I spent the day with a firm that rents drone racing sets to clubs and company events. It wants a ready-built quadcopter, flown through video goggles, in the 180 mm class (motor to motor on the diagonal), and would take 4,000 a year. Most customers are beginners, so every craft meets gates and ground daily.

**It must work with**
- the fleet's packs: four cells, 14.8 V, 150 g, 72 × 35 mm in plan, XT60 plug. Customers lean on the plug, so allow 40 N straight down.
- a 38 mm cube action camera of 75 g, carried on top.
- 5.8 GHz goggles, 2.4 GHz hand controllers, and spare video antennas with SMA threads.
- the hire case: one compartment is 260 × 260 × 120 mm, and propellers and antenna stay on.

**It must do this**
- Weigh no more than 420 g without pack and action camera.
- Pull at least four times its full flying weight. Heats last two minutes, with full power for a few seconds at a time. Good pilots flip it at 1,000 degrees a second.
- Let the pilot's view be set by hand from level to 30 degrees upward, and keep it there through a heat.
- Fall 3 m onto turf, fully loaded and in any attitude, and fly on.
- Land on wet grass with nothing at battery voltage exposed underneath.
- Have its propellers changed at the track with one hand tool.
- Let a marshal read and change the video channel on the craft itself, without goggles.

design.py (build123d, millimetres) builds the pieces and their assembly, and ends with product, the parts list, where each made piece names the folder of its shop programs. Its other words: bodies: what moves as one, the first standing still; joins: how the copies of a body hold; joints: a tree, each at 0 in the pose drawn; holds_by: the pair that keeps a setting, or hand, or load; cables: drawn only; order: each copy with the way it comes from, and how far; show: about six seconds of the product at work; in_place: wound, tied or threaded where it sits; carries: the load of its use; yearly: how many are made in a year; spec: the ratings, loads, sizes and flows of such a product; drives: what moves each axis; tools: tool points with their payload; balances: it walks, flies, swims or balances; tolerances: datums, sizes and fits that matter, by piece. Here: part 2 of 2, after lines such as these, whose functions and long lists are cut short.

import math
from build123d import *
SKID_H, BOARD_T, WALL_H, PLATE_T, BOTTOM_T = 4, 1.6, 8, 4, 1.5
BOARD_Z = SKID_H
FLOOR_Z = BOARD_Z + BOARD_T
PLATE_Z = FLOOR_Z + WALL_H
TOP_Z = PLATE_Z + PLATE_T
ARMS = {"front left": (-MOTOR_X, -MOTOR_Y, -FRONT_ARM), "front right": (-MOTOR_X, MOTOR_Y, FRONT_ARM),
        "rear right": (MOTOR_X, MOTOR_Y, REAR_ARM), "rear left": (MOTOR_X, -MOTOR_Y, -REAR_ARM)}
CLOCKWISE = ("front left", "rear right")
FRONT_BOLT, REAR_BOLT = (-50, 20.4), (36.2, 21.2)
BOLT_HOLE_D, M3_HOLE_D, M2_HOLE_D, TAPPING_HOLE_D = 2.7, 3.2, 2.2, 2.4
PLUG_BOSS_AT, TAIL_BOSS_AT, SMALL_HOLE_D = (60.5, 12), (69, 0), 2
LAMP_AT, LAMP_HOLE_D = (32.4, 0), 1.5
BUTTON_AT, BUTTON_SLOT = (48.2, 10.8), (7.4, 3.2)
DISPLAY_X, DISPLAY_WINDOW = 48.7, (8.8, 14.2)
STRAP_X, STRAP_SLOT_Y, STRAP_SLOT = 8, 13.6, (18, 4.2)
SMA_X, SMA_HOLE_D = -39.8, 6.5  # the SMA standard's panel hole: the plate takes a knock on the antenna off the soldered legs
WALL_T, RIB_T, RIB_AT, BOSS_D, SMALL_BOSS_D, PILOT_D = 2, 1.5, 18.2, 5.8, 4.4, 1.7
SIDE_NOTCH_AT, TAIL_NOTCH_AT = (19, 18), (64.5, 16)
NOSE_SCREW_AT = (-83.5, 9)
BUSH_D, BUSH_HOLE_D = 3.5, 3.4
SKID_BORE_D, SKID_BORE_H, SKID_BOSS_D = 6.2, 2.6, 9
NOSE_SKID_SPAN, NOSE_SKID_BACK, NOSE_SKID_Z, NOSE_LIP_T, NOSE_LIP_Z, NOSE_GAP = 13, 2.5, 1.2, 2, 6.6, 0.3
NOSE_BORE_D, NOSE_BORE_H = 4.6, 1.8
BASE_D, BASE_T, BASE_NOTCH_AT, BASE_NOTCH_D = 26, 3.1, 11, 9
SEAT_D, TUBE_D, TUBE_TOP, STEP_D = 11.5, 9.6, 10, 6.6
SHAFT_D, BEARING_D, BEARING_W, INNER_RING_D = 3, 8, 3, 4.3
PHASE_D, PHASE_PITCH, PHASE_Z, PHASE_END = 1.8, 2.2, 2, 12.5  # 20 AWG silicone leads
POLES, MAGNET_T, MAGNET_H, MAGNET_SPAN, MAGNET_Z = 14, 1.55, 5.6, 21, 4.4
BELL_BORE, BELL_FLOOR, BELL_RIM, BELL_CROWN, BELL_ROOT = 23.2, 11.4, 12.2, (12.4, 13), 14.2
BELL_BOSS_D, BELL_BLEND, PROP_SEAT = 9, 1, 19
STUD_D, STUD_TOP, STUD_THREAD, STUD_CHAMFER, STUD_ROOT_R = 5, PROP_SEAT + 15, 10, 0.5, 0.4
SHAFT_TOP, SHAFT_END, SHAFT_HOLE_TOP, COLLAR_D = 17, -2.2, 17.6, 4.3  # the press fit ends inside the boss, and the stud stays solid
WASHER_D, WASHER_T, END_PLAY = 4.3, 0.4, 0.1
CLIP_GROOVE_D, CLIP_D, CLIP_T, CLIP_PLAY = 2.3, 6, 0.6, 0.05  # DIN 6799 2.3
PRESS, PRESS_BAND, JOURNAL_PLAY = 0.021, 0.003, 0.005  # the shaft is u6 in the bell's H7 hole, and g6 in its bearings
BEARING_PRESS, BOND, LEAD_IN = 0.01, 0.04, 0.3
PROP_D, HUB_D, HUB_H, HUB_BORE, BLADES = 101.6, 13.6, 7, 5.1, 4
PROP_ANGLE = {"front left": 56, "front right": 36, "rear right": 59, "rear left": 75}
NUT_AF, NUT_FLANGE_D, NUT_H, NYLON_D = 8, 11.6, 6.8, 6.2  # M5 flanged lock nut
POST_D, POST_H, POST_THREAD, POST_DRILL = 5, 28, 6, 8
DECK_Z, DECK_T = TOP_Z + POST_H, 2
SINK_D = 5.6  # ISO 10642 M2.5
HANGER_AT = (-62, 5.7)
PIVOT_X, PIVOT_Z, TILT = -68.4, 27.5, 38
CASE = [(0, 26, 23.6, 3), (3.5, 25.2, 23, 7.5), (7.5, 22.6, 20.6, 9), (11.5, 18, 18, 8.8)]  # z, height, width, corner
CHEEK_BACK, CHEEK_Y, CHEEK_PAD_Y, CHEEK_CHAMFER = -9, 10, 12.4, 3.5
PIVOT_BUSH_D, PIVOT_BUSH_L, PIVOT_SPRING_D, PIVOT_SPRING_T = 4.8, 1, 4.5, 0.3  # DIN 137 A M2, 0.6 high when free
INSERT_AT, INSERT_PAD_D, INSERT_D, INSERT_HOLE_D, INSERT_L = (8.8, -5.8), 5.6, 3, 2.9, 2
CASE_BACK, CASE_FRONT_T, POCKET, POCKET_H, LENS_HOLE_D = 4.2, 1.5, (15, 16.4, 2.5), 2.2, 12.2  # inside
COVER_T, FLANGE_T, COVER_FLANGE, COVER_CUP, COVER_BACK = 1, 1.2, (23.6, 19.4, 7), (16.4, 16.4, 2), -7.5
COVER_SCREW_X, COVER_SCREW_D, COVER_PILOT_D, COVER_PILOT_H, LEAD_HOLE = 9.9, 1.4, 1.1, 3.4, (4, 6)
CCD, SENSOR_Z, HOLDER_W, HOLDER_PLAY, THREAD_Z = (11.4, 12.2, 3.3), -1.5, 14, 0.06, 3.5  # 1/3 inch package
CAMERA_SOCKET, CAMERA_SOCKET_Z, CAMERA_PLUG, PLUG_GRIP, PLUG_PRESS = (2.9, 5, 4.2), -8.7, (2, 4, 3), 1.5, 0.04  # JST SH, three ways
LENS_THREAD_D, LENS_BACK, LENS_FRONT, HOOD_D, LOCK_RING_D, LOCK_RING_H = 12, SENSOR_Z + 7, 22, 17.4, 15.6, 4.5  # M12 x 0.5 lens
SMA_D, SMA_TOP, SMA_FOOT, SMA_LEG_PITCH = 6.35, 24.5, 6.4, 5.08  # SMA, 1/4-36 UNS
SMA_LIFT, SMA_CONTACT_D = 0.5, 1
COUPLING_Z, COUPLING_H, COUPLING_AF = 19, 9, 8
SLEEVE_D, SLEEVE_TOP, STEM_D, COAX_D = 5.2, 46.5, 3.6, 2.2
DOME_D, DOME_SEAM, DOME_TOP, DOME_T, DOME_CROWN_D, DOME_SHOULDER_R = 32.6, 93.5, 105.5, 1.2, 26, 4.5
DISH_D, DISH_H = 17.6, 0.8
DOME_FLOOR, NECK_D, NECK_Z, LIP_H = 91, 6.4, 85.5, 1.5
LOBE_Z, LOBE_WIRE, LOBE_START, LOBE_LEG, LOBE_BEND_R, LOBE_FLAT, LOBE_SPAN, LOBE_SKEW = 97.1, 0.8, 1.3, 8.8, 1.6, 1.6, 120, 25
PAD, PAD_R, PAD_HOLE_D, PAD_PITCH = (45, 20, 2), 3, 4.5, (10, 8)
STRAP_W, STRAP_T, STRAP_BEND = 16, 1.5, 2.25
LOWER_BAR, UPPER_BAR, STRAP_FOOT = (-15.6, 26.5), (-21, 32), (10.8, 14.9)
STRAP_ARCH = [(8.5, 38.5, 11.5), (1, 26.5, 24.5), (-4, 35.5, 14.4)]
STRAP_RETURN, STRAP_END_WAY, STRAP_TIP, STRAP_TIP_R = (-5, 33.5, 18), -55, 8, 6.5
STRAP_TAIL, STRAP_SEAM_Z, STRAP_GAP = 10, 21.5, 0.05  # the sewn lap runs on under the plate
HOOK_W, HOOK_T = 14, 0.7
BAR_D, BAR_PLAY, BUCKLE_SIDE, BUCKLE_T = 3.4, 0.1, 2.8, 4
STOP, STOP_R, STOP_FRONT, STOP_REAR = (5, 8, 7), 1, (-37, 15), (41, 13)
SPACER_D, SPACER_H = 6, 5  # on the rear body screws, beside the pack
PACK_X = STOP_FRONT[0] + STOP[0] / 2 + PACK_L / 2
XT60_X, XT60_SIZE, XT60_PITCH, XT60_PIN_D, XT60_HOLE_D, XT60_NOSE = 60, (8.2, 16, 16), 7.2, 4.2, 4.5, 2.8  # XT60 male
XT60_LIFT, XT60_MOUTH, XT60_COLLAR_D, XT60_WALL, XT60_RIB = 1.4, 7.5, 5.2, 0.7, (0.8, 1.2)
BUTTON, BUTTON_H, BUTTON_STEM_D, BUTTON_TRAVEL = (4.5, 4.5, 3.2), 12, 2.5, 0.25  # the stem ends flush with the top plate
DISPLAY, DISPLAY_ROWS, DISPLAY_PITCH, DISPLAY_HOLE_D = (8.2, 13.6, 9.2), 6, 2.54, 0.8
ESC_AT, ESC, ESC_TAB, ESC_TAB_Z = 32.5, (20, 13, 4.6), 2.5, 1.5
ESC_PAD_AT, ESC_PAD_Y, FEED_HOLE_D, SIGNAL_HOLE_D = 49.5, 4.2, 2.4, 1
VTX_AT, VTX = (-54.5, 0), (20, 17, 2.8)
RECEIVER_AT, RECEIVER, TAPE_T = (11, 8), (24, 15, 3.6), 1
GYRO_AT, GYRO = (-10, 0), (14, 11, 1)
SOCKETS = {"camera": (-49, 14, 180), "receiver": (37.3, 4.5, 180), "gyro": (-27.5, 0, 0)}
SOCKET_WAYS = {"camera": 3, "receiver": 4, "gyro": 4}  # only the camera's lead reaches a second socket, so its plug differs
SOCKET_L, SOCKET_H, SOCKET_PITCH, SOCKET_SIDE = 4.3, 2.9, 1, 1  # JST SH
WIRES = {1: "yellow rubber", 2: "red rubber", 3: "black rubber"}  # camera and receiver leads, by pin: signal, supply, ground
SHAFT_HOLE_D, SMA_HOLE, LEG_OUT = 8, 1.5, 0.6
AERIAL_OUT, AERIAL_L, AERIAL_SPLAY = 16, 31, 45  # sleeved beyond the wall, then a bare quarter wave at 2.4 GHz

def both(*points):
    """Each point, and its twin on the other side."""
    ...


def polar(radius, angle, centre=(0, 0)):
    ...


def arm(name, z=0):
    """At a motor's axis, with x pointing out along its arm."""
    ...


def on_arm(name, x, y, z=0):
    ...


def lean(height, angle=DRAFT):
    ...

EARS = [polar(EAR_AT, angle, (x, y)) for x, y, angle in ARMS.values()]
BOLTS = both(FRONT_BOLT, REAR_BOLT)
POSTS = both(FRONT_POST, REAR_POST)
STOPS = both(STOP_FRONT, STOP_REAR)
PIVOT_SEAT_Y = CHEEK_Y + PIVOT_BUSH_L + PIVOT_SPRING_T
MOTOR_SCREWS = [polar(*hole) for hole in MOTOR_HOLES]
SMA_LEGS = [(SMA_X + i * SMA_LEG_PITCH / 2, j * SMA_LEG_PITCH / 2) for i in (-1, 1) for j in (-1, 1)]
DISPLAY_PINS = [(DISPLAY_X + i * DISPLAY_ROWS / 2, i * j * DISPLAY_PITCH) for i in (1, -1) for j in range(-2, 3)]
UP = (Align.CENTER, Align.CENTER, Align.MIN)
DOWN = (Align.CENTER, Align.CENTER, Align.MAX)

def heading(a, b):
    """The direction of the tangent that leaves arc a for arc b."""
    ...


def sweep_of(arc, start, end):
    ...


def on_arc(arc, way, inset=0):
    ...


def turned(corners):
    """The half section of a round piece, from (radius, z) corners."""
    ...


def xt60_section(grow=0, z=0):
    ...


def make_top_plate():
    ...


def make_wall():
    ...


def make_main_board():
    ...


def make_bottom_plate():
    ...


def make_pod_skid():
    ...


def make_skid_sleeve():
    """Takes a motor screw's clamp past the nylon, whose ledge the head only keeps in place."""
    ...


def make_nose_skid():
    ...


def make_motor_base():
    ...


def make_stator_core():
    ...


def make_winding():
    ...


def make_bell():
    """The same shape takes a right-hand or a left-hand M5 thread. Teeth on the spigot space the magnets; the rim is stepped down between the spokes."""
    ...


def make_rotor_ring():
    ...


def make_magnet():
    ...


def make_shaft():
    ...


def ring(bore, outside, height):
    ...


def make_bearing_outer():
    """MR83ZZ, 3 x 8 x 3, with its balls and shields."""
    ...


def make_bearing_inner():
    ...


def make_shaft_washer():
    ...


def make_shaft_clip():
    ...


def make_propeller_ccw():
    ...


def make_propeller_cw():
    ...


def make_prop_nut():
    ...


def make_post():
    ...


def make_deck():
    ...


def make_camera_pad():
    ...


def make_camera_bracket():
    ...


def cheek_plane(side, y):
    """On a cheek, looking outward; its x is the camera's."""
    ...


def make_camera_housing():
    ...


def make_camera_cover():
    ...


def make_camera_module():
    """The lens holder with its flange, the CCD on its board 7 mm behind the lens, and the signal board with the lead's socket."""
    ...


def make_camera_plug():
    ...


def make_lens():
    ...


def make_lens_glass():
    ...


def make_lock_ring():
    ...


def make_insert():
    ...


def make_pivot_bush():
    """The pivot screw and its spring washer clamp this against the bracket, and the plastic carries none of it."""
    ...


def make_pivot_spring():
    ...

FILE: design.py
# ================================================================ antenna
def make_antenna_socket():
    """Four ground legs go through the board; the centre contact stands on its face, and leaves no stub between the planes."""
    with BuildPart() as socket:
        with Locations((0, 0, FLOOR_Z + SMA_LIFT)):
            Box(SMA_FOOT, SMA_FOOT, 2 - SMA_LIFT, align=UP)
            Cylinder(SMA_D / 2, SMA_TOP - FLOOR_Z - SMA_LIFT, align=UP)
            Cylinder(SMA_CONTACT_D / 2, SMA_LIFT, align=DOWN)
            with Locations([(x - SMA_X, y) for x, y in SMA_LEGS]):
                Box(SMA_FOOT - SMA_LEG_PITCH, SMA_FOOT - SMA_LEG_PITCH, SMA_LIFT, align=DOWN)
                Cylinder(SMA_HOLE / 2 - 0.1, SMA_LIFT + BOARD_T + LEG_OUT, align=DOWN)
        with Locations((0, 0, SMA_TOP)):
            Cylinder(2.3, 2, align=DOWN, mode=Mode.SUBTRACT)
    return socket.part


def make_antenna_coupling():
    top = COUPLING_Z + COUPLING_H
    with BuildPart() as nut:
        with BuildSketch(Plane.XY.offset(COUPLING_Z + 3)):
            RegularPolygon(COUPLING_AF / math.sqrt(3), 6)
        extrude(amount=COUPLING_H - 3)
        with Locations((0, 0, COUPLING_Z)):
            Cylinder(COUPLING_AF / 2 - 0.1, 3, align=UP)
            Cylinder(SMA_D / 2, COUPLING_H - 2, align=UP, mode=Mode.SUBTRACT)
        with Locations((0, 0, top)):
            Cylinder(2.25, 2, align=DOWN, mode=Mode.SUBTRACT)
    return nut.part


def make_antenna_stem():
    top, bare = COUPLING_Z + COUPLING_H, DOME_FLOOR + 3
    with BuildPart() as stem:
        revolve(turned([(0, SMA_TOP - 2), (2.25, SMA_TOP - 2), (2.25, SMA_TOP), (2.9, SMA_TOP), (2.9, top - 2), (2.25, top - 2), (2.25, top), (SLEEVE_D / 2, top), (SLEEVE_D / 2, SLEEVE_TOP - 1),
                        (STEM_D / 2, SLEEVE_TOP), (STEM_D / 2, bare), (COAX_D / 2, bare), (COAX_D / 2, LOBE_Z - 0.2), (0.3, LOBE_Z - 0.2), (0.3, LOBE_Z + 0.2), (COAX_D / 2, LOBE_Z + 0.2),
                        (COAX_D / 2, LOBE_Z + 1.6), (0, LOBE_Z + 1.6)]), Axis.Z)
    return stem.part


# A leaf is 49 mm round from the axis and back: one wavelength at 5.8 GHz inside the dome.
LOBE_ARC_R = LOBE_START + LOBE_LEG + LOBE_BEND_R - (LOBE_BEND_R + LOBE_FLAT) / math.tan(math.radians(LOBE_SPAN / 2))
LOBE_MOVES = [(LOBE_LEG, 90, LOBE_BEND_R), (LOBE_FLAT, LOBE_SPAN, LOBE_ARC_R), (LOBE_FLAT, 90, LOBE_BEND_R), (LOBE_LEG, 0, 0)]  # feed, bend, radius


def make_lobe():
    """One leaf of the skew-planar antenna, flat in its own xy plane: out from the shield, round, and back to the core."""
    with BuildPart() as lobe:
        with BuildLine() as path:
            at, way = polar(LOBE_START, -LOBE_SPAN / 2), -LOBE_SPAN / 2
            for feed, angle, radius in LOBE_MOVES:
                at = PolarLine(at, feed, way) @ 1
                if angle:
                    at = JernArc(at, polar(1, way), radius, angle) @ 1
                way += angle
        with BuildSketch(Plane((*polar(LOBE_START, -LOBE_SPAN / 2), 0), z_dir=(*polar(1, -LOBE_SPAN / 2), 0))):
            Circle(LOBE_WIRE / 2)
        sweep(path=path.line)
    return lobe.part


def dome_section(inset):
    r, crown, dish, top = DOME_D / 2 - inset, DOME_CROWN_D / 2 - inset, DISH_D / 2, DOME_TOP - inset
    return [(0, top - DISH_H), (dish - 2.5, top - DISH_H, 3), (dish, top, 2), (crown, top, DOME_SHOULDER_R - inset), (r - 0.1, DOME_SEAM + 3, 8), (r, DOME_SEAM), (0, DOME_SEAM)]


def make_dome_cap():
    with BuildPart() as cap:
        revolve(turned(dome_section(0)), Axis.Z)
        revolve(turned(dome_section(DOME_T)), Axis.Z, mode=Mode.SUBTRACT)
    return cap.part


def make_dome_base():
    r, bore, neck, lip, inside = DOME_D / 2, (STEM_D + 0.1) / 2, NECK_D / 2, DOME_D / 2 - DOME_T - 0.08, DOME_FLOOR + DOME_T
    with BuildPart() as base:
        revolve(turned([(bore, NECK_Z), (neck - 0.2, NECK_Z), (neck, DOME_FLOOR, 0.8), (r - 0.6, DOME_FLOOR, 2), (r, DOME_SEAM), (lip, DOME_SEAM), (lip - 0.1, DOME_SEAM + LIP_H),
                        (lip - 1, DOME_SEAM + LIP_H), (lip - 1.2, inside, 1), (bore + 0.08, inside)]), Axis.Z)
    return base.part


# ================================================================ battery mount
def make_battery_pad():
    with BuildPart() as pad:
        with BuildSketch():
            RectangleRounded(*PAD[:2], PAD_R)
            with GridLocations(*PAD_PITCH, 4, 2):
                Circle(PAD_HOLE_D / 2, mode=Mode.SUBTRACT)
        extrude(amount=PAD[2])
    return pad.part


def make_pack_stop():
    """Holds an end of the pack; its screw comes up through the top plate."""
    with BuildPart() as stop:
        for z, slim in ((0, 0), (STOP[2], lean(STOP[2]))):
            with BuildSketch(Plane.XY.offset(z)):
                RectangleRounded(STOP[0] - 2 * slim, STOP[1] - 2 * slim, STOP_R - slim)
        loft(ruled=True)
        Cylinder(PILOT_D / 2, STOP[2], align=UP, mode=Mode.SUBTRACT)
    return stop.part


def make_side_spacer():
    return ring(BOLT_HOLE_D, SPACER_D, SPACER_H)


def strap_course():
    """The strap's arcs in y and z, and its direction before and after each: from the sewn lap round the lower bar, under the plate, over the pack, through the buckle and back."""
    (y, z), sewn, wrap = STRAP_FOOT, STRAP_BEND + STRAP_T + STRAP_GAP, (BAR_D + STRAP_T) / 2 + BAR_PLAY
    arcs = [(-y, z, -sewn), (-y - sewn - STRAP_BEND, STRAP_SEAM_Z, STRAP_BEND), (*LOWER_BAR, -wrap), (-y, z, STRAP_BEND), (y, z, STRAP_BEND), *STRAP_ARCH,
            (*UPPER_BAR, -wrap), (*STRAP_RETURN[:2], -STRAP_RETURN[2]), *strap_lap(STRAP_T + HOOK_T)]
    return arcs, [math.pi, *(heading(a, b) for a, b in zip(arcs, arcs[1:])), math.radians(STRAP_END_WAY)]


def strap_lap(lift):
    """The arcs on which the free end lies back over the arch."""
    return [(y, z, -r - lift) for y, z, r in STRAP_ARCH[1::-1]]


def band(arcs, ways, thick, before, after):
    """The side view of a tape along those arcs, with a straight run at each end."""
    with BuildSketch(Plane.YZ) as view:
        with BuildLine():
            ends = []
            for side in (thick / 2, -thick / 2):
                at = first = polar(-before, math.degrees(ways[0]), on_arc(arcs[0], ways[0], side))
                for arc, start, end in zip(arcs, ways, ways[1:]):
                    if math.dist(at, on_arc(arc, start, side)) > 0.01:
                        Line(at, on_arc(arc, start, side))
                    at = on_arc(arc, end, side)
                    ThreePointArc(on_arc(arc, start, side), on_arc(arc, start + sweep_of(arc, start, end) / 2, side), at)
                last = polar(after, math.degrees(ways[-1]), at)
                Line(at, last)
                ends.append((first, last))
            for a, b in zip(*ends):
                Line(a, b)
        make_face()
    return view.sketch


def make_hook_tape():
    """Sewn under the free end, it grips the loop face of the arch."""
    arcs = strap_lap((STRAP_T + HOOK_T) / 2)
    with BuildPart() as tape:
        extrude(band(arcs, [heading(*STRAP_ARCH[1:]) - math.pi, *strap_course()[1][-2:]], HOOK_T, 0, STRAP_TIP - STRAP_TIP_R), HOOK_W / 2, both=True)
    return tape.part


def make_strap():
    arcs, ways = strap_course()
    tip = polar(STRAP_TIP, math.degrees(ways[-1]), on_arc(arcs[-1], ways[-1]))
    with BuildPart() as strap:
        extrude(band(arcs, ways, STRAP_T, STRAP_TAIL, STRAP_TIP), STRAP_W / 2, both=True)
        # the rounded tip
        with BuildSketch(Plane((0, *tip), x_dir=(1, 0, 0), z_dir=(0, *polar(1, math.degrees(ways[-1]) + 90)))):
            Rectangle(STRAP_W + 2, STRAP_W - 2)
            with Locations((0, 1 - STRAP_W / 2)):
                RectangleRounded(STRAP_W, STRAP_W - 2, STRAP_TIP_R, mode=Mode.SUBTRACT)
        extrude(amount=(STRAP_T + HOOK_T) / 2, both=True, mode=Mode.SUBTRACT)
    return strap.part


def make_buckle():
    span, inner = math.dist(LOWER_BAR, UPPER_BAR), STRAP_W + 1
    with BuildPart() as buckle:
        with BuildSketch():
            with GridLocations(inner + BUCKLE_SIDE, 0, 2, 1):
                RectangleRounded(BUCKLE_SIDE, span + BUCKLE_T + 1, 1)
        extrude(amount=BUCKLE_T / 2, both=True, taper=3)
        with Locations([Location((0, side * span / 2, 0), (0, 90, 0)) for side in (1, -1)]):
            Cylinder(BAR_D / 2, inner + BUCKLE_SIDE)
    return buckle.part


# ================================================================ bought electrics
def make_battery_plug():
    height = XT60_SIZE[2]
    with BuildPart() as plug:
        extrude(xt60_section(), height, dir=(0, 0, 1))
        extrude(xt60_section(-XT60_WALL, height), XT60_MOUTH, dir=(0, 0, -1), mode=Mode.SUBTRACT)
        with Locations([(side * (XT60_SIZE[0] / 2 - XT60_WALL - XT60_RIB[0] / 2), 0, height) for side in (1, -1)]):
            Box(*XT60_RIB, XT60_MOUTH, align=DOWN)
        with Locations(both((0, XT60_PITCH / 2))):
            Cylinder(XT60_PIN_D / 2, height, align=UP, mode=Mode.SUBTRACT)
    return plug.part


def make_battery_pin():
    top, floor, foot = XT60_SIZE[2] - 1, XT60_SIZE[2] - XT60_MOUTH, -XT60_LIFT - BOARD_T - LEG_OUT
    with BuildPart() as pin:
        revolve(turned([(0, foot), (XT60_PIN_D / 2, foot), (XT60_PIN_D / 2, floor), (1.8, floor), (1.8, top, 0.8), (0, top)]), Axis.Z)
        for z, height in ((-XT60_LIFT, XT60_LIFT), (floor, 0.4)):
            with Locations((0, 0, z)):
                Cylinder(XT60_COLLAR_D / 2, height, align=UP)
        with Locations((0, 0, top)):
            for turn in (45, -45):
                Box(XT60_PIN_D, 0.5, 5, rotation=(0, 0, turn), align=DOWN, mode=Mode.SUBTRACT)
    return pin.part


def make_display():
    with BuildPart() as display:
        Box(*DISPLAY, align=UP)
        fillet(display.edges().filter_by(Axis.Z), 0.6)
        with Locations([(x - DISPLAY_X, y) for x, y in DISPLAY_PINS]):
            Cylinder(DISPLAY_HOLE_D / 2 - 0.1, BOARD_T + LEG_OUT, align=DOWN)
        with BuildSketch(Plane.XY.offset(DISPLAY[2])):
            with GridLocations(0, 6.4, 1, 2):
                with GridLocations(3.1, 0, 3, 1):
                    Rectangle(0.7, 2.6)
                with GridLocations(3.1, 3.6, 2, 2):
                    Rectangle(2.6, 0.7)
        extrude(amount=-0.3, mode=Mode.SUBTRACT)
    return display.part


def make_button_switch():
    with BuildPart() as switch:
        Box(*BUTTON, align=UP)
        with Locations((0, 0, BUTTON[2])):
            Cylinder(BUTTON_STEM_D / 2 + 0.05, BUTTON[2] / 2 + BUTTON_TRAVEL, align=DOWN, mode=Mode.SUBTRACT)
    return switch.part


def make_button_stem():
    r, foot = BUTTON_STEM_D / 2, BUTTON[2] / 2
    with BuildPart() as stem:
        revolve(turned([(0, foot), (r, foot), (r, BUTTON_H, LEAD_IN), (0, BUTTON_H)]), Axis.Z)
    return stem.part


def make_speed_controller():
    length, width, height = ESC
    with BuildPart() as esc:
        Box(length, width, height, align=UP)
        fillet(esc.edges().filter_by(Axis.X), 1.2)
        with Locations((0, 0, ESC_TAB_Z)):
            Box(length + 2 * ESC_TAB, width - 1.6, 1, align=DOWN)
    return esc.part


def make_video_transmitter():
    length, width, height = VTX
    with BuildPart() as vtx:
        Box(length, width, 0.8, align=UP)
        Box(length - 1.5, width - 2.5, height, align=UP)
    return vtx.part


def make_receiver():
    with BuildPart() as receiver:
        Box(*RECEIVER, align=UP)
        fillet(receiver.edges().filter_by(Axis.X), 1.2)
    return receiver.part


def socket_size(name):
    return SOCKET_L, SOCKET_WAYS[name] * SOCKET_PITCH + 2 * SOCKET_SIDE, SOCKET_H


def make_gyro_board():
    length, _, thick = GYRO
    with BuildPart() as gyro:
        Box(*GYRO, align=UP)
        with Locations((3, 0, thick)):
            Box(4, 4, 0.9, align=UP)
        with Locations(((SOCKET_L - length) / 2, 0, thick)):
            Box(*socket_size("gyro"), align=UP)
    return gyro.part


def make_foam_tape():
    with BuildPart() as tape:
        Box(GYRO[0], GYRO[1], TAPE_T, align=UP)
    return tape.part


def plugged_socket(length, width, height):
    """JST SH socket with its keyed plug in it; the lead leaves toward +x."""
    with BuildPart() as socket:
        Box(length, width, height, align=UP)
        with Locations((length / 2 + 0.6, 0, height / 2)):
            Box(1.2, width - 1, height - 0.6)
    return socket.part


def make_socket():
    """Four ways, for the gyro and the receiver."""
    return plugged_socket(*socket_size("gyro"))


def make_camera_socket():
    return plugged_socket(*socket_size("camera"))


# ================================================================ fasteners
def screw(head, d, length, key, depth):
    """The head's half section from the shank to its top, on a plain shank, with a hexagon socket."""
    top = head[-1][1]
    with BuildPart() as piece:
        revolve(turned([(0, -length), (0.38 * d, -length), (d / 2, 0.12 * d - length), *head, (0, top)]), Axis.Z)
        with BuildSketch(Plane.XY.offset(top)):
            RegularPolygon(key / math.sqrt(3), 6)
        extrude(amount=-depth, mode=Mode.SUBTRACT)
    return piece.part


def cap_screw(d, length):
    head, key = {2: (3.8, 1.5), 2.5: (4.5, 2)}[d]
    return screw([(d / 2, 0), (head / 2, 0), (head / 2, 0.9 * d), (head / 2 - 0.08 * d, d)], d, length, key, 0.55 * d)


def button_screw(d, length):
    head, high, key = {2: (3.5, 1.1, 1.3), 2.5: (4.7, 1.4, 1.5), 3: (5.7, 1.65, 2)}[d]
    return screw([(d / 2, 0), (head / 2, 0), (head / 2, 0.15 * high), (0.38 * head, 0.7 * high), (0.22 * head, high)], d, length, key, 0.6 * high)


def pan_screw(d, length):
    head, high = {1.4: (2.6, 0.9), 2.2: (4.2, 1.8)}[d]
    with BuildPart() as piece:
        revolve(turned([(0, -length), (0.1 * d, -length), (d / 2, 0.8 * d - length), (d / 2, 0), (head / 2, 0), (head / 2, 0.5 * high), (head / 3, high), (0, high)]), Axis.Z)
        with Locations((0, 0, high)):
            for turn in (0, 90):
                Box(head / 2, d / 5, high / 2, rotation=(0, 0, turn), align=DOWN, mode=Mode.SUBTRACT)
    return piece.part


def make_deck_screw():
    return screw([(1.25, 1.25 - SINK_D / 2), (SINK_D / 2, 0)], 2.5, 6, 1.5, 1.1)


def make_wall_bush():
    return ring(2.5, BUSH_D, WALL_H)


# ================================================================ places
CAMERA = Location((PIVOT_X, 0, PIVOT_Z), (0, TILT - 90, 0))
FLIP = Rot(180, 0, 0)
FEET = [arm(name, FLOOR_Z) for name in ARMS]
ROTORS = {name: Location((x, y, FLOOR_Z), (0, 0, PROP_ANGLE[name])) for name, (x, y, _) in ARMS.items()}
CW = [ROTORS[name] for name in ARMS if name in CLOCKWISE]
CCW = [ROTORS[name] for name in ARMS if name not in CLOCKWISE]
SOCKET_AT = {name: Location((x, y, FLOOR_Z), (0, 0, angle)) for name, (x, y, angle) in SOCKETS.items()}
BEARING_ZS = (0, TUBE_TOP - BEARING_W)
BUCKLE_AT = Location((STRAP_X, *((a + b) / 2 for a, b in zip(LOWER_BAR, UPPER_BAR))), (math.degrees(math.atan2(UPPER_BAR[1] - LOWER_BAR[1], UPPER_BAR[0] - LOWER_BAR[0])), 0, 0))

if __name__ == "__main__":
    skid, base, core, winding, bell, rotor_ring, magnet, shaft = (make_pod_skid(), make_motor_base(), make_stator_core(), make_winding(), make_bell(), make_rotor_ring(), make_magnet(), make_shaft())
    outer, inner, washer, clip, sleeve = make_bearing_outer(), make_bearing_inner(), make_shaft_washer(), make_shaft_clip(), make_skid_sleeve()
    pivot_bush, pivot_spring, switch, stem = make_pivot_bush(), make_pivot_spring(), make_button_switch(), make_button_stem()
    prop_cw, prop_ccw, prop_nut, post, lobe, insert = make_propeller_cw(), make_propeller_ccw(), make_prop_nut(), make_post(), make_lobe(), make_insert()
    esc, pin, tape, socket = make_speed_controller(), make_battery_pin(), make_foam_tape(), make_socket()
    motor_screw, bottom_screw, post_screw, deck_screw, bush = button_screw(3, 6), button_screw(2.5, 6), button_screw(2.5, 8), make_deck_screw(), make_wall_bush()
    body_screw, side_screw, ear_screw, hanger_screw, pivot_screw = cap_screw(2.5, 8), cap_screw(2.5, 12), cap_screw(2.5, 5), cap_screw(2, 4), button_screw(2, 3)
    tapping_screw, cover_screw, stop, spacer = pan_screw(2.2, 9.5), pan_screw(COVER_SCREW_D, 4), make_pack_stop(), make_side_spacer()
    assembly = Compound(children=[
        Pos(0, 0, BOARD_Z) * make_main_board(),  # Main board-1
        Pos(0, 0, FLOOR_Z) * make_wall(),  # Wall-1
        Pos(0, 0, PLATE_Z) * make_top_plate(),  # Top plate-1
        Pos(0, 0, BOARD_Z - BOTTOM_T) * make_bottom_plate(),  # Bottom plate-1
        Pos(0, 0, 0) * make_nose_skid(),  # Nose skid-1
        *[arm(name) * skid for name in ARMS],  # Pod skid
        *[Pos(x, y, FLOOR_Z) * bush for x, y in BOLTS + EARS],  # Wall bush

        *[Pos(x, y, TOP_Z) * body_screw for x, y in both(FRONT_BOLT) + EARS],  # Body screw
        *[Pos(x, y, TOP_Z) * spacer for x, y in both(REAR_BOLT)],  # Side spacer
        *[Pos(x, y, TOP_Z + SPACER_H) * side_screw for x, y in both(REAR_BOLT)],  # Side screw
        *[Pos(x, y, BOARD_Z - BOTTOM_T) * FLIP * bottom_screw for x, y in BOLTS],  # Bottom screw
        *[Pos(x, y, BOARD_Z) * FLIP * ear_screw for x, y in EARS],  # Ear screw
        *[Pos(x, y, NOSE_SKID_Z + NOSE_BORE_H) * FLIP * tapping_screw for x, y in both(NOSE_SCREW_AT)],  # Nose screw
        *[Pos(x, y, BOARD_Z - BOTTOM_T) * FLIP * tapping_screw for x, y in both(PLUG_BOSS_AT)],  # Tail screw
        *[arm(name, SKID_BORE_H) * Pos(*at) * sleeve for name in ARMS for at in MOTOR_SCREWS],  # Skid sleeve
        *[arm(name, SKID_BORE_H) * Pos(*at) * FLIP * motor_screw for name in ARMS for at in MOTOR_SCREWS],  # Motor screw
        *[foot * base for foot in FEET],  # Motor base
        *[foot * core for foot in FEET],  # Stator core
        *[foot * winding for foot in FEET],  # Winding
        *[foot * Pos(0, 0, z) * outer for foot in FEET for z in BEARING_ZS],  # Bearing outer ring
        *[foot * Pos(0, 0, z) * inner for foot in FEET for z in BEARING_ZS],  # Bearing inner ring
        *[rotor * bell for rotor in CW],  # Bell CW
        *[rotor * bell for rotor in CCW],  # Bell CCW
        *[rotor * rotor_ring for rotor in ROTORS.values()],  # Rotor ring
        *[rotor * Rot(0, 0, 360 * k / POLES) * magnet for rotor in ROTORS.values() for k in range(POLES)],  # Magnet
        *[rotor * shaft for rotor in ROTORS.values()],  # Shaft
        *[rotor * Pos(0, 0, -WASHER_T) * washer for rotor in ROTORS.values()],  # Shaft washer
        *[rotor * Pos(0, 0, -WASHER_T - END_PLAY - CLIP_T) * clip for rotor in ROTORS.values()],  # Shaft clip
        *[rotor * Pos(0, 0, PROP_SEAT) * prop_cw for rotor in CW],  # Propeller CW
        *[rotor * Pos(0, 0, PROP_SEAT) * prop_ccw for rotor in CCW],  # Propeller CCW
        *[rotor * Pos(0, 0, PROP_SEAT + HUB_H) * prop_nut for rotor in CW],  # Black nut
        *[rotor * Pos(0, 0, PROP_SEAT + HUB_H) * prop_nut for rotor in CCW],  # Silver nut
        *[foot * Pos(-ESC_AT, 0) * esc for foot in FEET],  # Speed controller
        Pos(XT60_X, 0, FLOOR_Z + XT60_LIFT) * make_battery_plug(),  # Battery plug-1
        *[Pos(x, y, FLOOR_Z + XT60_LIFT) * pin for x, y in both((XT60_X, XT60_PITCH / 2))],  # Battery pin
        Pos(DISPLAY_X, 0, FLOOR_Z) * make_display(),  # Display-1
        *[Pos(x, y, FLOOR_Z) * switch for x, y in both(BUTTON_AT)],  # Button switch
        *[Pos(x, y, FLOOR_Z) * stem for x, y in both(BUTTON_AT)],  # Button stem
        Pos(*VTX_AT, FLOOR_Z) * make_video_transmitter(),  # Video transmitter-1
        *[Pos(*at, FLOOR_Z) * tape for at in (RECEIVER_AT, GYRO_AT)],  # Foam tape
        Pos(*RECEIVER_AT, FLOOR_Z + TAPE_T) * make_receiver(),  # Receiver-1
        Pos(*GYRO_AT, FLOOR_Z + TAPE_T) * make_gyro_board(),  # Gyro board-1
        *[SOCKET_AT[name] * socket for name in ("receiver", "gyro")],  # Signal socket
        SOCKET_AT["camera"] * make_camera_socket(),  # Camera socket-1
        Pos(SMA_X, 0) * make_antenna_socket(),  # Antenna socket-1
        Pos(SMA_X, 0) * make_antenna_coupling(),  # Antenna coupling-1
        Pos(SMA_X, 0) * make_antenna_stem(),  # Antenna stem-1
        *[Pos(SMA_X, 0, LOBE_Z) * Rot(0, 0, 90 * k) * Rot(LOBE_SKEW, 0, 0) * lobe for k in range(4)],  # Lobe
        Pos(SMA_X, 0) * make_dome_base(),  # Dome base-1
        Pos(SMA_X, 0) * make_dome_cap(),  # Dome cap-1
        Pos(STRAP_X, 0, TOP_Z) * make_battery_pad(),  # Battery pad-1
        *[Pos(x, y, TOP_Z) * stop for x, y in STOPS],  # Pack stop
        *[Pos(x, y, PLATE_Z) * FLIP * tapping_screw for x, y in STOPS],  # Stop screw
        Pos(STRAP_X, 0) * make_strap(),  # Strap-1
        Pos(STRAP_X, 0) * make_hook_tape(),  # Hook tape-1
        BUCKLE_AT * make_buckle(),  # Buckle-1
        *[Pos(x, y, TOP_Z) * post for x, y in POSTS],  # Post
        *[Pos(x, y, PLATE_Z) * FLIP * post_screw for x, y in POSTS],  # Post screw
        Pos(0, 0, DECK_Z) * make_deck(),  # Deck-1
        Pos(HANGER_AT[0], 0, DECK_Z + DECK_T) * make_camera_pad(),  # Camera pad-1
        *[Pos(x, y, DECK_Z + DECK_T) * deck_screw for x, y in POSTS],  # Deck screw
        Pos(0, 0, 0) * make_camera_bracket(),  # Camera bracket-1
        *[Pos(x, y, DECK_Z + DECK_T) * hanger_screw for x, y in both(HANGER_AT)],  # Hanger screw
        *[CAMERA * cheek_plane(side, PIVOT_SEAT_Y).location * pivot_screw for side in (1, -1)],  # Pivot screw
        *[CAMERA * cheek_plane(side, CHEEK_Y + PIVOT_BUSH_L).location * pivot_spring for side in (1, -1)],  # Pivot spring washer
        *[CAMERA * cheek_plane(side, CHEEK_Y).location * pivot_bush for side in (1, -1)],  # Pivot bush
        CAMERA * make_camera_housing(),  # Camera housing-1
        *[CAMERA * Pos(INSERT_AT[0], 0, INSERT_AT[1]) * cheek_plane(side, CHEEK_PAD_Y - INSERT_L - 0.2).location * insert for side in (1, -1)],  # Insert
        CAMERA * make_camera_module(),  # Camera module-1
        CAMERA * make_camera_plug(),  # Camera plug-1
        CAMERA * make_lens(),  # Lens-1
        CAMERA * make_lens_glass(),  # Lens glass-1
        CAMERA * Pos(0, 0, CASE[-1][0]) * make_lock_ring(),  # Lock ring-1
        CAMERA * make_camera_cover(),  # Camera cover-1
        *[CAMERA * Pos(side * COVER_SCREW_X, 0, CASE_BACK - FLANGE_T) * FLIP * cover_screw for side in (1, -1)],  # Cover screw
    ])


# ================================================================ product
def copies(piece, count, first=1):
    return [f"{piece}-{k}" for k in range(first, first + count)]


def thread(male, d, pitch, start, end):
    return [{"male": male, "d": d, "pitch": pitch, "from": list(start), "to": list(end)}]


def motor(name):
    """The copies of one motor."""
    k = list(ARMS).index(name)
    hand, colour = ("CW", "Black") if name in CLOCKWISE else ("CCW", "Silver")
    own = {piece: f"{piece}-{k + 1}" for piece in ("Motor base", "Stator core", "Winding", "Rotor ring", "Shaft", "Shaft washer", "Shaft clip", "Pod skid", "Speed controller")}
    return own | {"Bell": f"Bell {hand}-{k // 2 + 1}", "Propeller": f"Propeller {hand}-{k // 2 + 1}", "Nut": f"{colour} nut-{k // 2 + 1}", "magnets": copies("Magnet", POLES, k * POLES + 1),
                  "outer": copies("Bearing outer ring", 2, 2 * k + 1), "inner": copies("Bearing inner ring", 2, 2 * k + 1), "sleeves": copies("Skid sleeve", 4, 4 * k + 1)}


MOTORS = {name: motor(name) for name in ARMS}
ABOVE, BELOW = [0, 0, 1], [0, 0, -1]


def put(what, way, travel=30):
    return {"put": [what] if isinstance(what, str) else what, "from": list(way), "travel": travel}


def motor_steps(name):
    """Each bell is spun once its magnets are bonded, and balanced to G6.3 with putty in the ring's skirt."""
    m = MOTORS[name]
    return [{"group": f"{name} stator", "steps": [{"put": [m["Stator core"]]}, {"put": [m["Winding"]], "in_place": "wound"}]},
            {"group": f"{name} bell", "steps": [{"put": [m["Bell"]]}, put(m["Shaft"], BELOW), put(m["Rotor ring"], BELOW), put(m["magnets"], BELOW)]},
            {"group": f"{name} motor", "steps": [{"put": [m["Motor base"]]}, put([m["outer"][0], m["inner"][0]], BELOW), put([m["outer"][1], m["inner"][1]], ABOVE), put(f"@{name} stator", ABOVE),
                                                 put(f"@{name} bell", ABOVE), put(m["Shaft washer"], BELOW), put(m["Shaft clip"], (*polar(-1, PROP_ANGLE[name]), 0), 20)]},
            put(f"@{name} motor", ABOVE),
            {"group": f"{name} skid", "steps": [{"put": [m["Pod skid"]]}, put(m["sleeves"], ABOVE)]}, put(f"@{name} skid", BELOW)]


def motor_joins(m):
    return [[m["Stator core"], m["Motor base"], "glue"], [m["Winding"], m["Stator core"], "linked"], [m["Shaft"], m["Bell"], "press"], [m["Rotor ring"], m["Bell"], "glue"],
            *([sleeve, m["Pod skid"], "press"] for sleeve in m["sleeves"]),
            *([magnet, m["Rotor ring"], "glue"] for magnet in m["magnets"]), *([outer, m["Motor base"], "press"] for outer in m["outer"]),
            *([inner, m["Shaft"], "press"] for inner in m["inner"]),  # a push fit by hand, so that the rotor draws out once its clip is off
            [m["Speed controller"], "Main board-1", "glue"]]  # the controller lies on thin double-sided tape


def lead(d, finish, *points):
    return {"d": d, "finish": finish, "through": [["frame", list(p)] for p in points]}


def arm_leads(name):
    """Three phases from the motor under the rib to its controller; plus, signal and minus from there to the board."""
    tab, outer_tab, inner_tab = FLOOR_Z + ESC_TAB_Z, ESC_AT - ESC[0] / 2 - ESC_TAB / 2, ESC_AT + ESC[0] / 2 + ESC_TAB / 2
    phases = [lead(PHASE_D, "black rubber", *(on_arm(name, -r, k * PHASE_PITCH, FLOOR_Z + PHASE_Z) for r in (PHASE_END, RIB_AT, outer_tab))) for k in (-1, 0, 1)]
    feeds = [lead(d, finish, on_arm(name, -inner_tab, k * ESC_PAD_Y, tab + d / 2), on_arm(name, -ESC_PAD_AT, k * ESC_PAD_Y, FLOOR_Z + d / 2))
             for k, d, finish in ((1, 2.2, "red rubber"), (0, 0.9, "white rubber"), (-1, 2.2, "black rubber"))]
    return phases + feeds


def plug_mouth(name, pin):
    """Where a pin's wire leaves the plug. Seen from above and along the lead, pin 1 is on the right."""
    x, y, angle = SOCKETS[name]
    return (*polar((pin - (SOCKET_WAYS[name] + 1) / 2) * SOCKET_PITCH, angle + 90, polar(SOCKET_L / 2 + 1.2, angle, (x, y))), FLOOR_Z + SOCKET_H / 2)


def straight_lead(name, pin, finish, x, z):
    """From a taped board to its pin in the socket that faces it."""
    mouth = plug_mouth(name, pin)
    return lead(0.9, finish, (x, mouth[1], z), mouth)


def aerial(side):
    """From the receiver past the display and out beside the battery plug; the two bare ends stand square to each other."""
    x, y = TAIL_NOTCH_AT
    way = [(DISPLAY_X - 5, DISPLAY[1] / 2 + 0.9, FLOOR_Z + 4.5), (DISPLAY_X + 3, DISPLAY[1] / 2 + 1, FLOOR_Z + 4.5), (XT60_X - 4.5, y - 3.5, FLOOR_Z + 3), (x - 5, y - 0.2, FLOOR_Z + 1.1),
           (x, y, FLOOR_Z + 1), (x + AERIAL_OUT / 2, y, FLOOR_Z + 1.5), (x + AERIAL_OUT, y + 3, FLOOR_Z + 3)]
    way = [(RECEIVER_END[0], RECEIVER_AT[1] + 3 * side - 3, RECEIVER_END[1]), (LAMP_AT[0] - 1, 2.5 + 5.3 * side, FLOOR_Z + 4), *((x, side * y, z) for x, y, z in way)]
    return [lead(1.1, "black rubber", *way), lead(0.6, "light grey rubber", way[-1], (*polar(AERIAL_L, side * AERIAL_SPLAY, way[-1]), way[-1][2]))]


def camera_lead(pin, finish):
    """60 mm long, with its slack looped over the board under the window, so that it reaches the camera held beside the posts."""
    k = (2 - pin) * SOCKET_PITCH
    loop = [(-57.5, -3, TOP_Z - 1.5), (-60, -8, FLOOR_Z + 5.4), (-67, -9, FLOOR_Z + 4.6), (-73, -4, FLOOR_Z + 4.2), (-73, 5, FLOOR_Z + 4), (-67, 11.5, FLOOR_Z + 3.4)]
    return {"d": 0.9, "finish": finish, "through": [["camera", camera_point(k, CAMERA_SOCKET_Z - PLUG_GRIP), BACK], *(["frame", [x + k / 2, y + k / 2, z + k / 2]] for x, y, z in loop),
                                                    ["frame", list(plug_mouth("camera", pin)), [1, 0, 0]]]}


def camera_point(y, z):
    return list((CAMERA * Pos(0, y, z)).position)


LOOK = [*polar(1, 180 - TILT)[:1], 0, polar(1, 180 - TILT)[1]]
BACK = [-v for v in LOOK]
RECEIVER_END = (RECEIVER_AT[0] + RECEIVER[0] / 2, FLOOR_Z + TAPE_T + RECEIVER[2] / 2)
CARBON, RED, BLACK, ANODISED = "#262628 plastic", "#f8404c plastic", "#1c1c1e plastic", "#161618 anodised"
BEARING, LEAD, PLUG, LENS = "ball bearing MR83ZZ 3 x 8 x 3", "RG402 coaxial lead with SMA plug, 50 ohm", "XT60 male battery plug, 60 A, 120 A in bursts", "2.5 mm M12 lens with hood"
BUTTONS = {"channel button": 1, "overlay button": 2}
SWITCH = "tactile switch 4.5 x 4.5 x 12, surface mount, with its own return spring"
STUD = thread(True, STUD_D, 0.8, (0, 0, STUD_TOP), (0, 0, STUD_TOP - STUD_THREAD))
NUT = thread(False, STUD_D, 0.8, (0, 0, 0), (0, 0, NUT_H - LEAD_IN))

product = {
    "name": "180 mm FPV racing quadcopter",
    "yearly": 4000,
    "pieces": {
        "Top plate": {"folder": "top_plate", "material": "FR4", "finish": CARBON},
        "Deck": {"folder": "deck", "material": "phenolic laminate", "finish": CARBON},
        "Bottom plate": {"folder": "bottom_plate", "material": "phenolic laminate", "finish": CARBON},
        "Main board": {"folder": "main_board", "material": "FR4", "finish": "#3a2a1c plastic"},  # a brown edge; the faces have a black mask
        "Wall": {"folder": "wall", "material": "PA6", "finish": RED},
        "Pod skid": {"folder": "pod_skid", "material": "PA6", "finish": BLACK},
        "Nose skid": {"folder": "nose_skid", "material": "PA6", "finish": BLACK},
        "Pack stop": {"folder": "pack_stop", "material": "PA6", "finish": BLACK},
        "Motor base": {"folder": "motor_base", "material": "aluminium 6061-T6", "finish": ANODISED,
                       "threads": [t for at in MOTOR_SCREWS for t in thread(False, 3, 0.5, (*at, 0), (*at, BASE_T))]},
        "Bell CW": {"folder": "bell_cw", "material": "aluminium 7075-T6", "finish": ANODISED, "threads": STUD},
        "Bell CCW": {"folder": "bell_ccw", "material": "aluminium 7075-T6", "finish": ANODISED, "threads": STUD},
        "Rotor ring": {"folder": "rotor_ring", "material": "mild steel S235", "finish": "blackened steel"},
        "Shaft": {"folder": "shaft", "material": "stainless steel 420", "finish": "steel"},
        "Propeller CW": {"folder": "propeller_cw", "material": "PA6-GF30", "finish": "#ff4a5e plastic"},
        "Propeller CCW": {"folder": "propeller_ccw", "material": "PA6-GF30", "finish": "#ff4a5e plastic"},
        "Post": {"folder": "post", "material": "aluminium 6061-T6", "finish": ANODISED,
                 "threads": thread(False, 2.5, 0.45, (0, 0, 0), (0, 0, POST_THREAD)) + thread(False, 2.5, 0.45, (0, 0, POST_H), (0, 0, POST_H - POST_THREAD))},
        "Camera bracket": {"folder": "camera_bracket", "material": "steel DC01", "finish": "blackened steel"},
        "Camera housing": {"folder": "camera_housing", "material": "ABS", "finish": "#f0281e plastic"},
        "Camera cover": {"folder": "camera_cover", "material": "ABS", "finish": "#f0281e plastic"},
        "Dome cap": {"folder": "dome_cap", "material": "ABS", "finish": BLACK},
        "Dome base": {"folder": "dome_base", "material": "ABS", "finish": BLACK},
        "Lobe": {"folder": "lobe", "material": "copper", "finish": "copper"},
        "Battery pad": {"folder": "battery_pad", "material": "rubber EPDM", "finish": "black rubber"},
        "Strap": {"folder": "strap", "material": "fabric", "finish": "black fabric"},  # nylon webbing with a loop face outside
        "Hook tape": {"bought": "sew-on nylon hook tape, 14 wide", "material": "fabric", "finish": "black fabric"},
        "Buckle": {"folder": "buckle", "material": "acetal (POM)", "finish": BLACK},
        "Stator core": {"bought": "2205 motor stator, 12 slots, 0.2 mm laminations, epoxy coated", "material": "electrical steel M270-35A", "finish": "#3c6e48 paint", "grams": 6},
        "Winding": {"bought": "enamelled copper wire 0.25 mm, wound as three motor phases for 2750 rpm/V, 14.8 V 30 A", "material": "copper", "finish": "#9c3a18 paint", "grams": 4.5},
        "Magnet": {"bought": "N52 arc magnet for a 2205 motor rotor", "finish": "chrome", "grams": 0.3},
        "Bearing outer ring": {"bought": BEARING, "finish": "steel", "grams": 0.45},
        "Bearing inner ring": {"bought": BEARING, "finish": "steel", "grams": 0.15},
        "Shaft washer": {"bought": "brass shim washer 3.1 x 4.3 x 0.4", "material": "brass C260", "finish": "brass"},
        "Shaft clip": {"bought": "DIN6799 2.3"},
        "Black nut": {"bought": "flanged nylon-insert lock nut M5, left-hand", "finish": "blackened steel", "grams": 1.8, "threads": NUT},
        "Silver nut": {"bought": "flanged nylon-insert lock nut M5, right-hand", "finish": "chrome", "grams": 1.8, "threads": NUT},
        "Speed controller": {"bought": "brushless speed controller 14.8 V 30 A, 40 A in bursts, sleeved", "finish": BLACK, "grams": 5},
        "Battery plug": {"bought": PLUG, "material": "PA6", "finish": "#f5a623 plastic", "grams": 1.4},
        "Battery pin": {"bought": PLUG, "material": "brass C360", "finish": "gold", "grams": 1},
        "Display": {"bought": "two-digit seven-segment LED display 0.25 inch, common cathode", "finish": "#303032 plastic", "grams": 1.3},
        "Button switch": {"bought": SWITCH, "finish": BLACK, "grams": 0.15},
        "Button stem": {"bought": SWITCH, "finish": BLACK, "grams": 0.05},
        "Video transmitter": {"bought": "5.8 GHz video transmitter module, 40 channels, 25 or 600 mW, 5 V 2.5 W", "finish": "blackened steel", "grams": 3},
        "Receiver": {"bought": "2.4 GHz serial radio receiver 5 V 0.3 W, sleeved", "finish": "#2a4f8f plastic", "grams": 2.5},
        "Gyro board": {"bought": "MPU-6050 gyro and accelerometer board 3.3 V", "finish": BLACK, "grams": 0.7},
        "Foam tape": {"bought": "double-sided foam pad 14 x 11 x 1", "material": "foam", "finish": "grey foam"},
        "Camera pad": {"bought": "self-adhesive closed-cell foam pad 16 x 28 x 3, with two holes", "material": "foam", "finish": "grey foam"},
        "Signal socket": {"bought": "JST SH four-way connector, socket with keyed plug", "finish": "#efe6cf plastic", "grams": 0.2},  # the plug pulls out of its socket
        "Camera socket": {"bought": "JST SH three-way connector, socket with keyed plug", "finish": "#efe6cf plastic", "grams": 0.15},  # the plug pulls out of its socket
        "Antenna socket": {"bought": "SMA socket, upright, long barrel, four ground legs and a surface-mount centre contact", "material": "brass C360", "finish": "gold", "grams": 3,
                           "threads": thread(True, SMA_D, 0.706, (0, 0, SMA_TOP), (0, 0, TOP_Z))},
        "Antenna coupling": {"bought": LEAD, "material": "brass C360", "finish": "gold", "grams": 1.8, "threads": thread(False, SMA_D, 0.706, (0, 0, COUPLING_Z), (0, 0, SMA_TOP + 1))},
        "Antenna stem": {"bought": LEAD, "finish": BLACK, "grams": 4},
        "Camera module": {"bought": "1/3 inch CCD board camera, PAL, 600 lines, 9 V 0.6 W, with M12 holder", "finish": BLACK, "grams": 4,  # its boards are the camera maker's own
                          "threads": thread(False, LENS_THREAD_D, 0.5, (0, 0, CASE[-1][0] - CASE_FRONT_T), (0, 0, THREAD_Z))},
        "Camera plug": {"bought": "JST SH three-way keyed plug", "finish": "#efe6cf plastic", "grams": 0.05},
        "Lens": {"bought": LENS, "finish": BLACK, "grams": 3.5, "threads": thread(True, LENS_THREAD_D, 0.5, (0, 0, LENS_BACK), (0, 0, CASE[-1][0] + LOCK_RING_H + 0.6))},
        "Lens glass": {"bought": LENS, "material": "glass", "finish": "#22141f plastic", "grams": 0.1},
        "Lock ring": {"bought": "M12 x 0.5 lens lock ring", "finish": BLACK, "grams": 0.5, "threads": thread(False, LENS_THREAD_D, 0.5, (0, 0, 0), (0, 0, LOCK_RING_H))},
        "Insert": {"bought": "knurled brass heat-set insert M2 x 2", "material": "brass C360", "finish": "brass", "threads": thread(False, 2, 0.4, (0, 0, 0), (0, 0, INSERT_L))},
        "Pivot bush": {"bought": "knurled brass compression limiter 2.2 x 4.8 x 1", "material": "brass C360", "finish": "brass"},
        "Pivot spring washer": {"bought": "curved spring washer 2.2 x 4.5 x 0.3, 0.6 high when free", "material": "spring steel", "finish": "brass"},
        "Skid sleeve": {"bought": "knurled brass compression limiter 3.2 x 5 x 1.4", "material": "brass C360", "finish": "brass"},
        "Wall bush": {"bought": "knurled brass heat-set insert M2.5 x 8", "material": "brass C360", "finish": "brass", "threads": thread(False, 2.5, 0.45, (0, 0, 0), (0, 0, WALL_H))},
        "Body screw": {"bought": "ISO4762 M2.5x8 with locking patch", "finish": "blackened steel"},
        "Side screw": {"bought": "ISO4762 M2.5x12 with locking patch", "finish": "blackened steel"},
        "Side spacer": {"bought": "round aluminium spacer 2.7 x 6 x 5", "material": "aluminium 6061-T6", "finish": ANODISED},
        "Stop screw": {"bought": "TAPPING 2.2x9.5", "finish": "blackened steel"},
        "Bottom screw": {"bought": "ISO7380 M2.5x6 with locking patch", "finish": "blackened steel"},
        "Ear screw": {"bought": "ISO4762 M2.5x5 with locking patch", "finish": "blackened steel"},
        "Motor screw": {"bought": "ISO7380 M3x6 with locking patch", "finish": "blackened steel"},
        "Post screw": {"bought": "ISO7380 M2.5x8 with locking patch", "finish": "blackened steel"},
        "Deck screw": {"bought": "ISO10642 M2.5x6 with locking patch", "finish": "blackened steel"},
        "Hanger screw": {"bought": "ISO4762 M2x4 with locking patch", "finish": "blackened steel"},
        "Pivot screw": {"bought": "button-head socket screw M2 x 3 with locking patch", "material": "steel C45", "finish": "brass", "threads": thread(True, 2, 0.4, (0, 0, 0), (0, 0, -3))},
        "Nose screw": {"bought": "TAPPING 2.2x9.5", "finish": "blackened steel"},
        "Tail screw": {"bought": "TAPPING 2.2x9.5", "finish": "blackened steel"},  # ties the board to the wall on each side of the battery plug
        "Cover screw": {"bought": "pan-head tapping screw 1.4 x 4", "material": "steel C45", "finish": "blackened steel", "threads": thread(True, COVER_SCREW_D, -0.45, (0, 0, 0), (0, 0, -4))},
    },
    "tolerances": {"Shaft": {"features": [{"at": [(SHAFT_D + PRESS) / 2, 0, (BELL_FLOOR + SHAFT_TOP) / 2], "size": [-PRESS_BAND, PRESS_BAND], "ra": 0.4}]}},
    "bodies": {
        "frame": ["Main board-1"],
        **{f"{name} rotor": [*(m[p] for p in ("Bell", "Rotor ring", "Shaft", "Shaft washer", "Shaft clip", "Propeller", "Nut")), *m["magnets"], *m["inner"]] for name, m in MOTORS.items()},
        "camera": ["Camera housing-1", "Camera cover-1", "Camera module-1", "Lens-1", "Lens glass-1", "Lock ring-1", "Camera plug-1", *copies("Insert", 2), *copies("Pivot bush", 2), *copies("Cover screw", 2)],
        **{name: [f"Button stem-{k}"] for name, k in BUTTONS.items()},
    },
    "joins": [
        *(join for m in MOTORS.values() for join in motor_joins(m)),
        *([part, "Main board-1", "solder"] for part in (*copies("Battery pin", 2), "Display-1", "Video transmitter-1", "Antenna socket-1", *copies("Signal socket", 2), "Camera socket-1", *copies("Button switch", 2))),
        *([tape, part, "glue"] for tape, board in zip(copies("Foam tape", 2), ("Receiver-1", "Gyro board-1")) for part in (board, "Main board-1")),
        *([lobe, "Antenna stem-1", "solder"] for lobe in copies("Lobe", 4)),
        ["Lens glass-1", "Lens-1", "glue"], ["Dome base-1", "Antenna stem-1", "glue"],
        ["Dome cap-1", "Dome base-1", "weld"],  # ultrasonic; drawn as welded, without the ridge that melts
        ["Battery pad-1", "Top plate-1", "glue"], ["Camera pad-1", "Deck-1", "glue"], ["Strap-1", "Buckle-1", "sew"], ["Hook tape-1", "Strap-1", "sew"],
        ["Strap-1", "Top plate-1", "tie"],  # wound through the two slots, and closed on itself by its hook tape
        ["Camera plug-1", "Camera module-1", "press"],
        *([insert, "Camera housing-1", "press"] for insert in copies("Insert", 2) + copies("Pivot bush", 2)),  # pressed in hot, so that the plastic fills the knurl
        *([bush, "Wall-1", "press"] for bush in copies("Wall bush", 8)),  # pressed in hot, so that the plastic fills the knurl
    ],
    "joints": [
        *({"name": name, "type": "hinge", "on": "frame", "moves": f"{name} rotor", "at": [x, y, FLOOR_Z + TUBE_TOP / 2], "axis": BELOW if name in CLOCKWISE else ABOVE} for name, (x, y, _) in ARMS.items()),
        {"name": "camera tilt", "type": "hinge", "on": "frame", "moves": "camera", "at": [PIVOT_X, 0, PIVOT_Z], "axis": [0, 1, 0], "range": [-TILT, 0], "holds_by": ["Camera bracket-1", "Pivot bush-1"]},  # the range in use; it has no stops of its own
        *({"name": name, "type": "slide", "on": "frame", "moves": name, "at": [*at, FLOOR_Z + BUTTON[2]], "axis": BELOW, "range": [0, BUTTON_TRAVEL]} for name, at in zip(BUTTONS, both(BUTTON_AT))),
    ],
    # A rotor gives about 6.5 N at 30,000 rpm and 0.085 N m; hovering with pack and action camera takes 1.6 N.
    # 2750 rpm/V gives 3.5 mN m/A: less 1 A of idle current, 0.10 N m at 30 A and 0.135 N m at 40 A, and 40,700 rpm unloaded at 14.8 V
    "drives": [{"joint": name, "by": [m["Stator core"], m["magnets"][0]], "rated": 0.1, "peak": 0.135, "speed": 244200, "brake": False} for name, m in MOTORS.items()],
    "tools": [{"on": "Battery pad-1", "at": [PACK_X, 0, TOP_Z + PAD[2]], "payload_kg": 0.15}, {"on": "Deck-1", "at": [HANGER_AT[0], 0, DECK_Z + DECK_T], "payload_kg": 0.075}],
    "balances": True,
    "carries": [{"on": ["Battery pad-1"], "newtons": 1.5}, {"on": ["Deck-1"], "newtons": 0.75}],
    # Rails: VBAT, 14.8 V from the pilot's four-cell pack on the XT60 plug, through the board's inner planes to the four speed controllers, with 750 uF of polymer capacitors and a suppressor diode.
    #        The propellers bound the current: 7 A each in hover and 25 A at full throttle, so the plug carries 30 A, and 102 A for the seconds of a climb. The planes bear 4 x 30 A.
    #        5.2 V, 0.9 A from a step-down converter: the video transmitter through its own filter, and the 5 V rail through a diode.
    #        5 V, 0.3 A from that diode, or from USB through another, so that it is set up with motors and transmitter dead: overlay chips (filtered), receiver (its plug).
    #        9 V, 0.1 A from a second converter: camera (filtered, its plug). 3.3 V, 0.15 A from a linear regulator on 5 V: processor, USB bridge, display, gyro board (its plug).
    # Each motor: three phase leads from its own 30 A speed controller, which takes plus, minus and a timer output from pads at the arm's root and reads the rotor's place from back EMF.
    # A racer has no fuse: the converters limit their own current, and the processor reads the pack's voltage and warns on the video overlay.
    # No brakes, encoders or stop button: the motors stop on disarming or on loss of the radio link, and pulling the XT60 plug cuts everything.
    "cables": [
        *(cable for name in ARMS for cable in arm_leads(name)),
        *(camera_lead(pin, finish) for pin, finish in WIRES.items()),
        *(straight_lead("receiver", pin, finish, *RECEIVER_END) for pin, finish in WIRES.items()),
        *(straight_lead("gyro", pin, "black rubber", GYRO_AT[0] - GYRO[0] / 2, FLOOR_Z + TAPE_T + GYRO[2] + SOCKET_H / 2) for pin in range(1, 5)),
        *aerial(1), *aerial(-1),
    ],
    "order": [
        {"put": ["Main board-1"]},
        put(["Display-1", "Video transmitter-1", "Antenna socket-1", *copies("Signal socket", 2), "Camera socket-1"], ABOVE),
        put(copies("Button switch", 2) + copies("Button stem", 2), ABOVE),
        put(["Battery plug-1", *copies("Battery pin", 2)], ABOVE),
        *(step for name in ARMS for step in motor_steps(name)),
        put(copies("Motor screw", 16), BELOW),
        # The controllers' leads are soldered on a preheating plate and clipped to 0.6 mm, and the board's joints are lacquered. Receiver, gyro and camera leads are plugged into the open board.
        put(copies("Speed controller", 4) + copies("Foam tape", 2), ABOVE), put(["Receiver-1", "Gyro board-1"], ABOVE),
        {"group": "wall", "steps": [{"put": ["Wall-1"]}, put(copies("Wall bush", 8), ABOVE)]},
        put("@wall", ABOVE, 50), put(["Bottom plate-1", "Nose skid-1"], BELOW), put(copies("Bottom screw", 4) + copies("Ear screw", 4) + copies("Nose screw", 2) + copies("Tail screw", 2), BELOW),
        {"group": "strap", "steps": [{"put": ["Strap-1"]}, put("Hook tape-1", (1, 0, 0), 20)]},
        {"group": "top", "steps": [{"put": ["Top plate-1"]}, put("Battery pad-1", ABOVE), put(copies("Post", 4), ABOVE), put(copies("Post screw", 4), BELOW),
                                   put(copies("Pack stop", 4), ABOVE), put(copies("Stop screw", 4), BELOW),
                                   put("Buckle-1", ABOVE), {"put": ["@strap"], "in_place": "threaded"}]},
        # The camera lead's free end comes up through the window, and is plugged into the camera's back before the deck goes on the posts.
        put("@top", ABOVE, 50), put(copies("Side spacer", 2), ABOVE), put(copies("Body screw", 6) + copies("Side screw", 2), ABOVE),
        {"group": "camera", "steps": [{"put": ["Camera housing-1"]}, put(["Insert-1", "Pivot bush-1"], (0, 1, 0)), put(["Insert-2", "Pivot bush-2"], (0, -1, 0)),
                                      put("Camera module-1", BACK), put("Lock ring-1", LOOK), put(["Lens-1", "Lens glass-1"], LOOK), put("Camera cover-1", BACK), put(copies("Cover screw", 2), BACK),
                                      put("Camera bracket-1", BACK), *(put(f"{piece}-{k}", (0, side, 0)) for k, side in ((1, 1), (2, -1)) for piece in ("Pivot spring washer", "Pivot screw")),
                                      put("Deck-1", ABOVE), put(copies("Hanger screw", 2), ABOVE), put("Camera pad-1", ABOVE), put("Camera plug-1", BACK)]},
        put("@camera", ABOVE, 50), put(copies("Deck screw", 4), ABOVE),
        {"group": "antenna", "steps": [{"put": ["Antenna stem-1", "Antenna coupling-1"]}, put("Dome base-1", ABOVE), put(copies("Lobe", 4), ABOVE), put("Dome cap-1", ABOVE)]},
        put("@antenna", ABOVE, 50),
        put([m["Propeller"] for m in MOTORS.values()], ABOVE), put([m["Nut"] for m in MOTORS.values()], ABOVE),
    ],
    "show": [
        {"move": {"camera tilt": -TILT}, "seconds": 1},
        {"move": {"camera tilt": -8}, "seconds": 0.8},
        {"move": {name: 360 for name in ARMS}, "seconds": 1.2},
        {"move": {name: 3240 for name in ARMS}, "seconds": 3, "steady": True},
    ],
    "spec": {"grams": 418, "volts": 14.8, "loads": [{"on": "Battery plug-1", "newtons": 40, "way": BELOW, "at": [XT60_X, 0, FLOOR_Z + XT60_LIFT + XT60_SIZE[2]]}]},
}
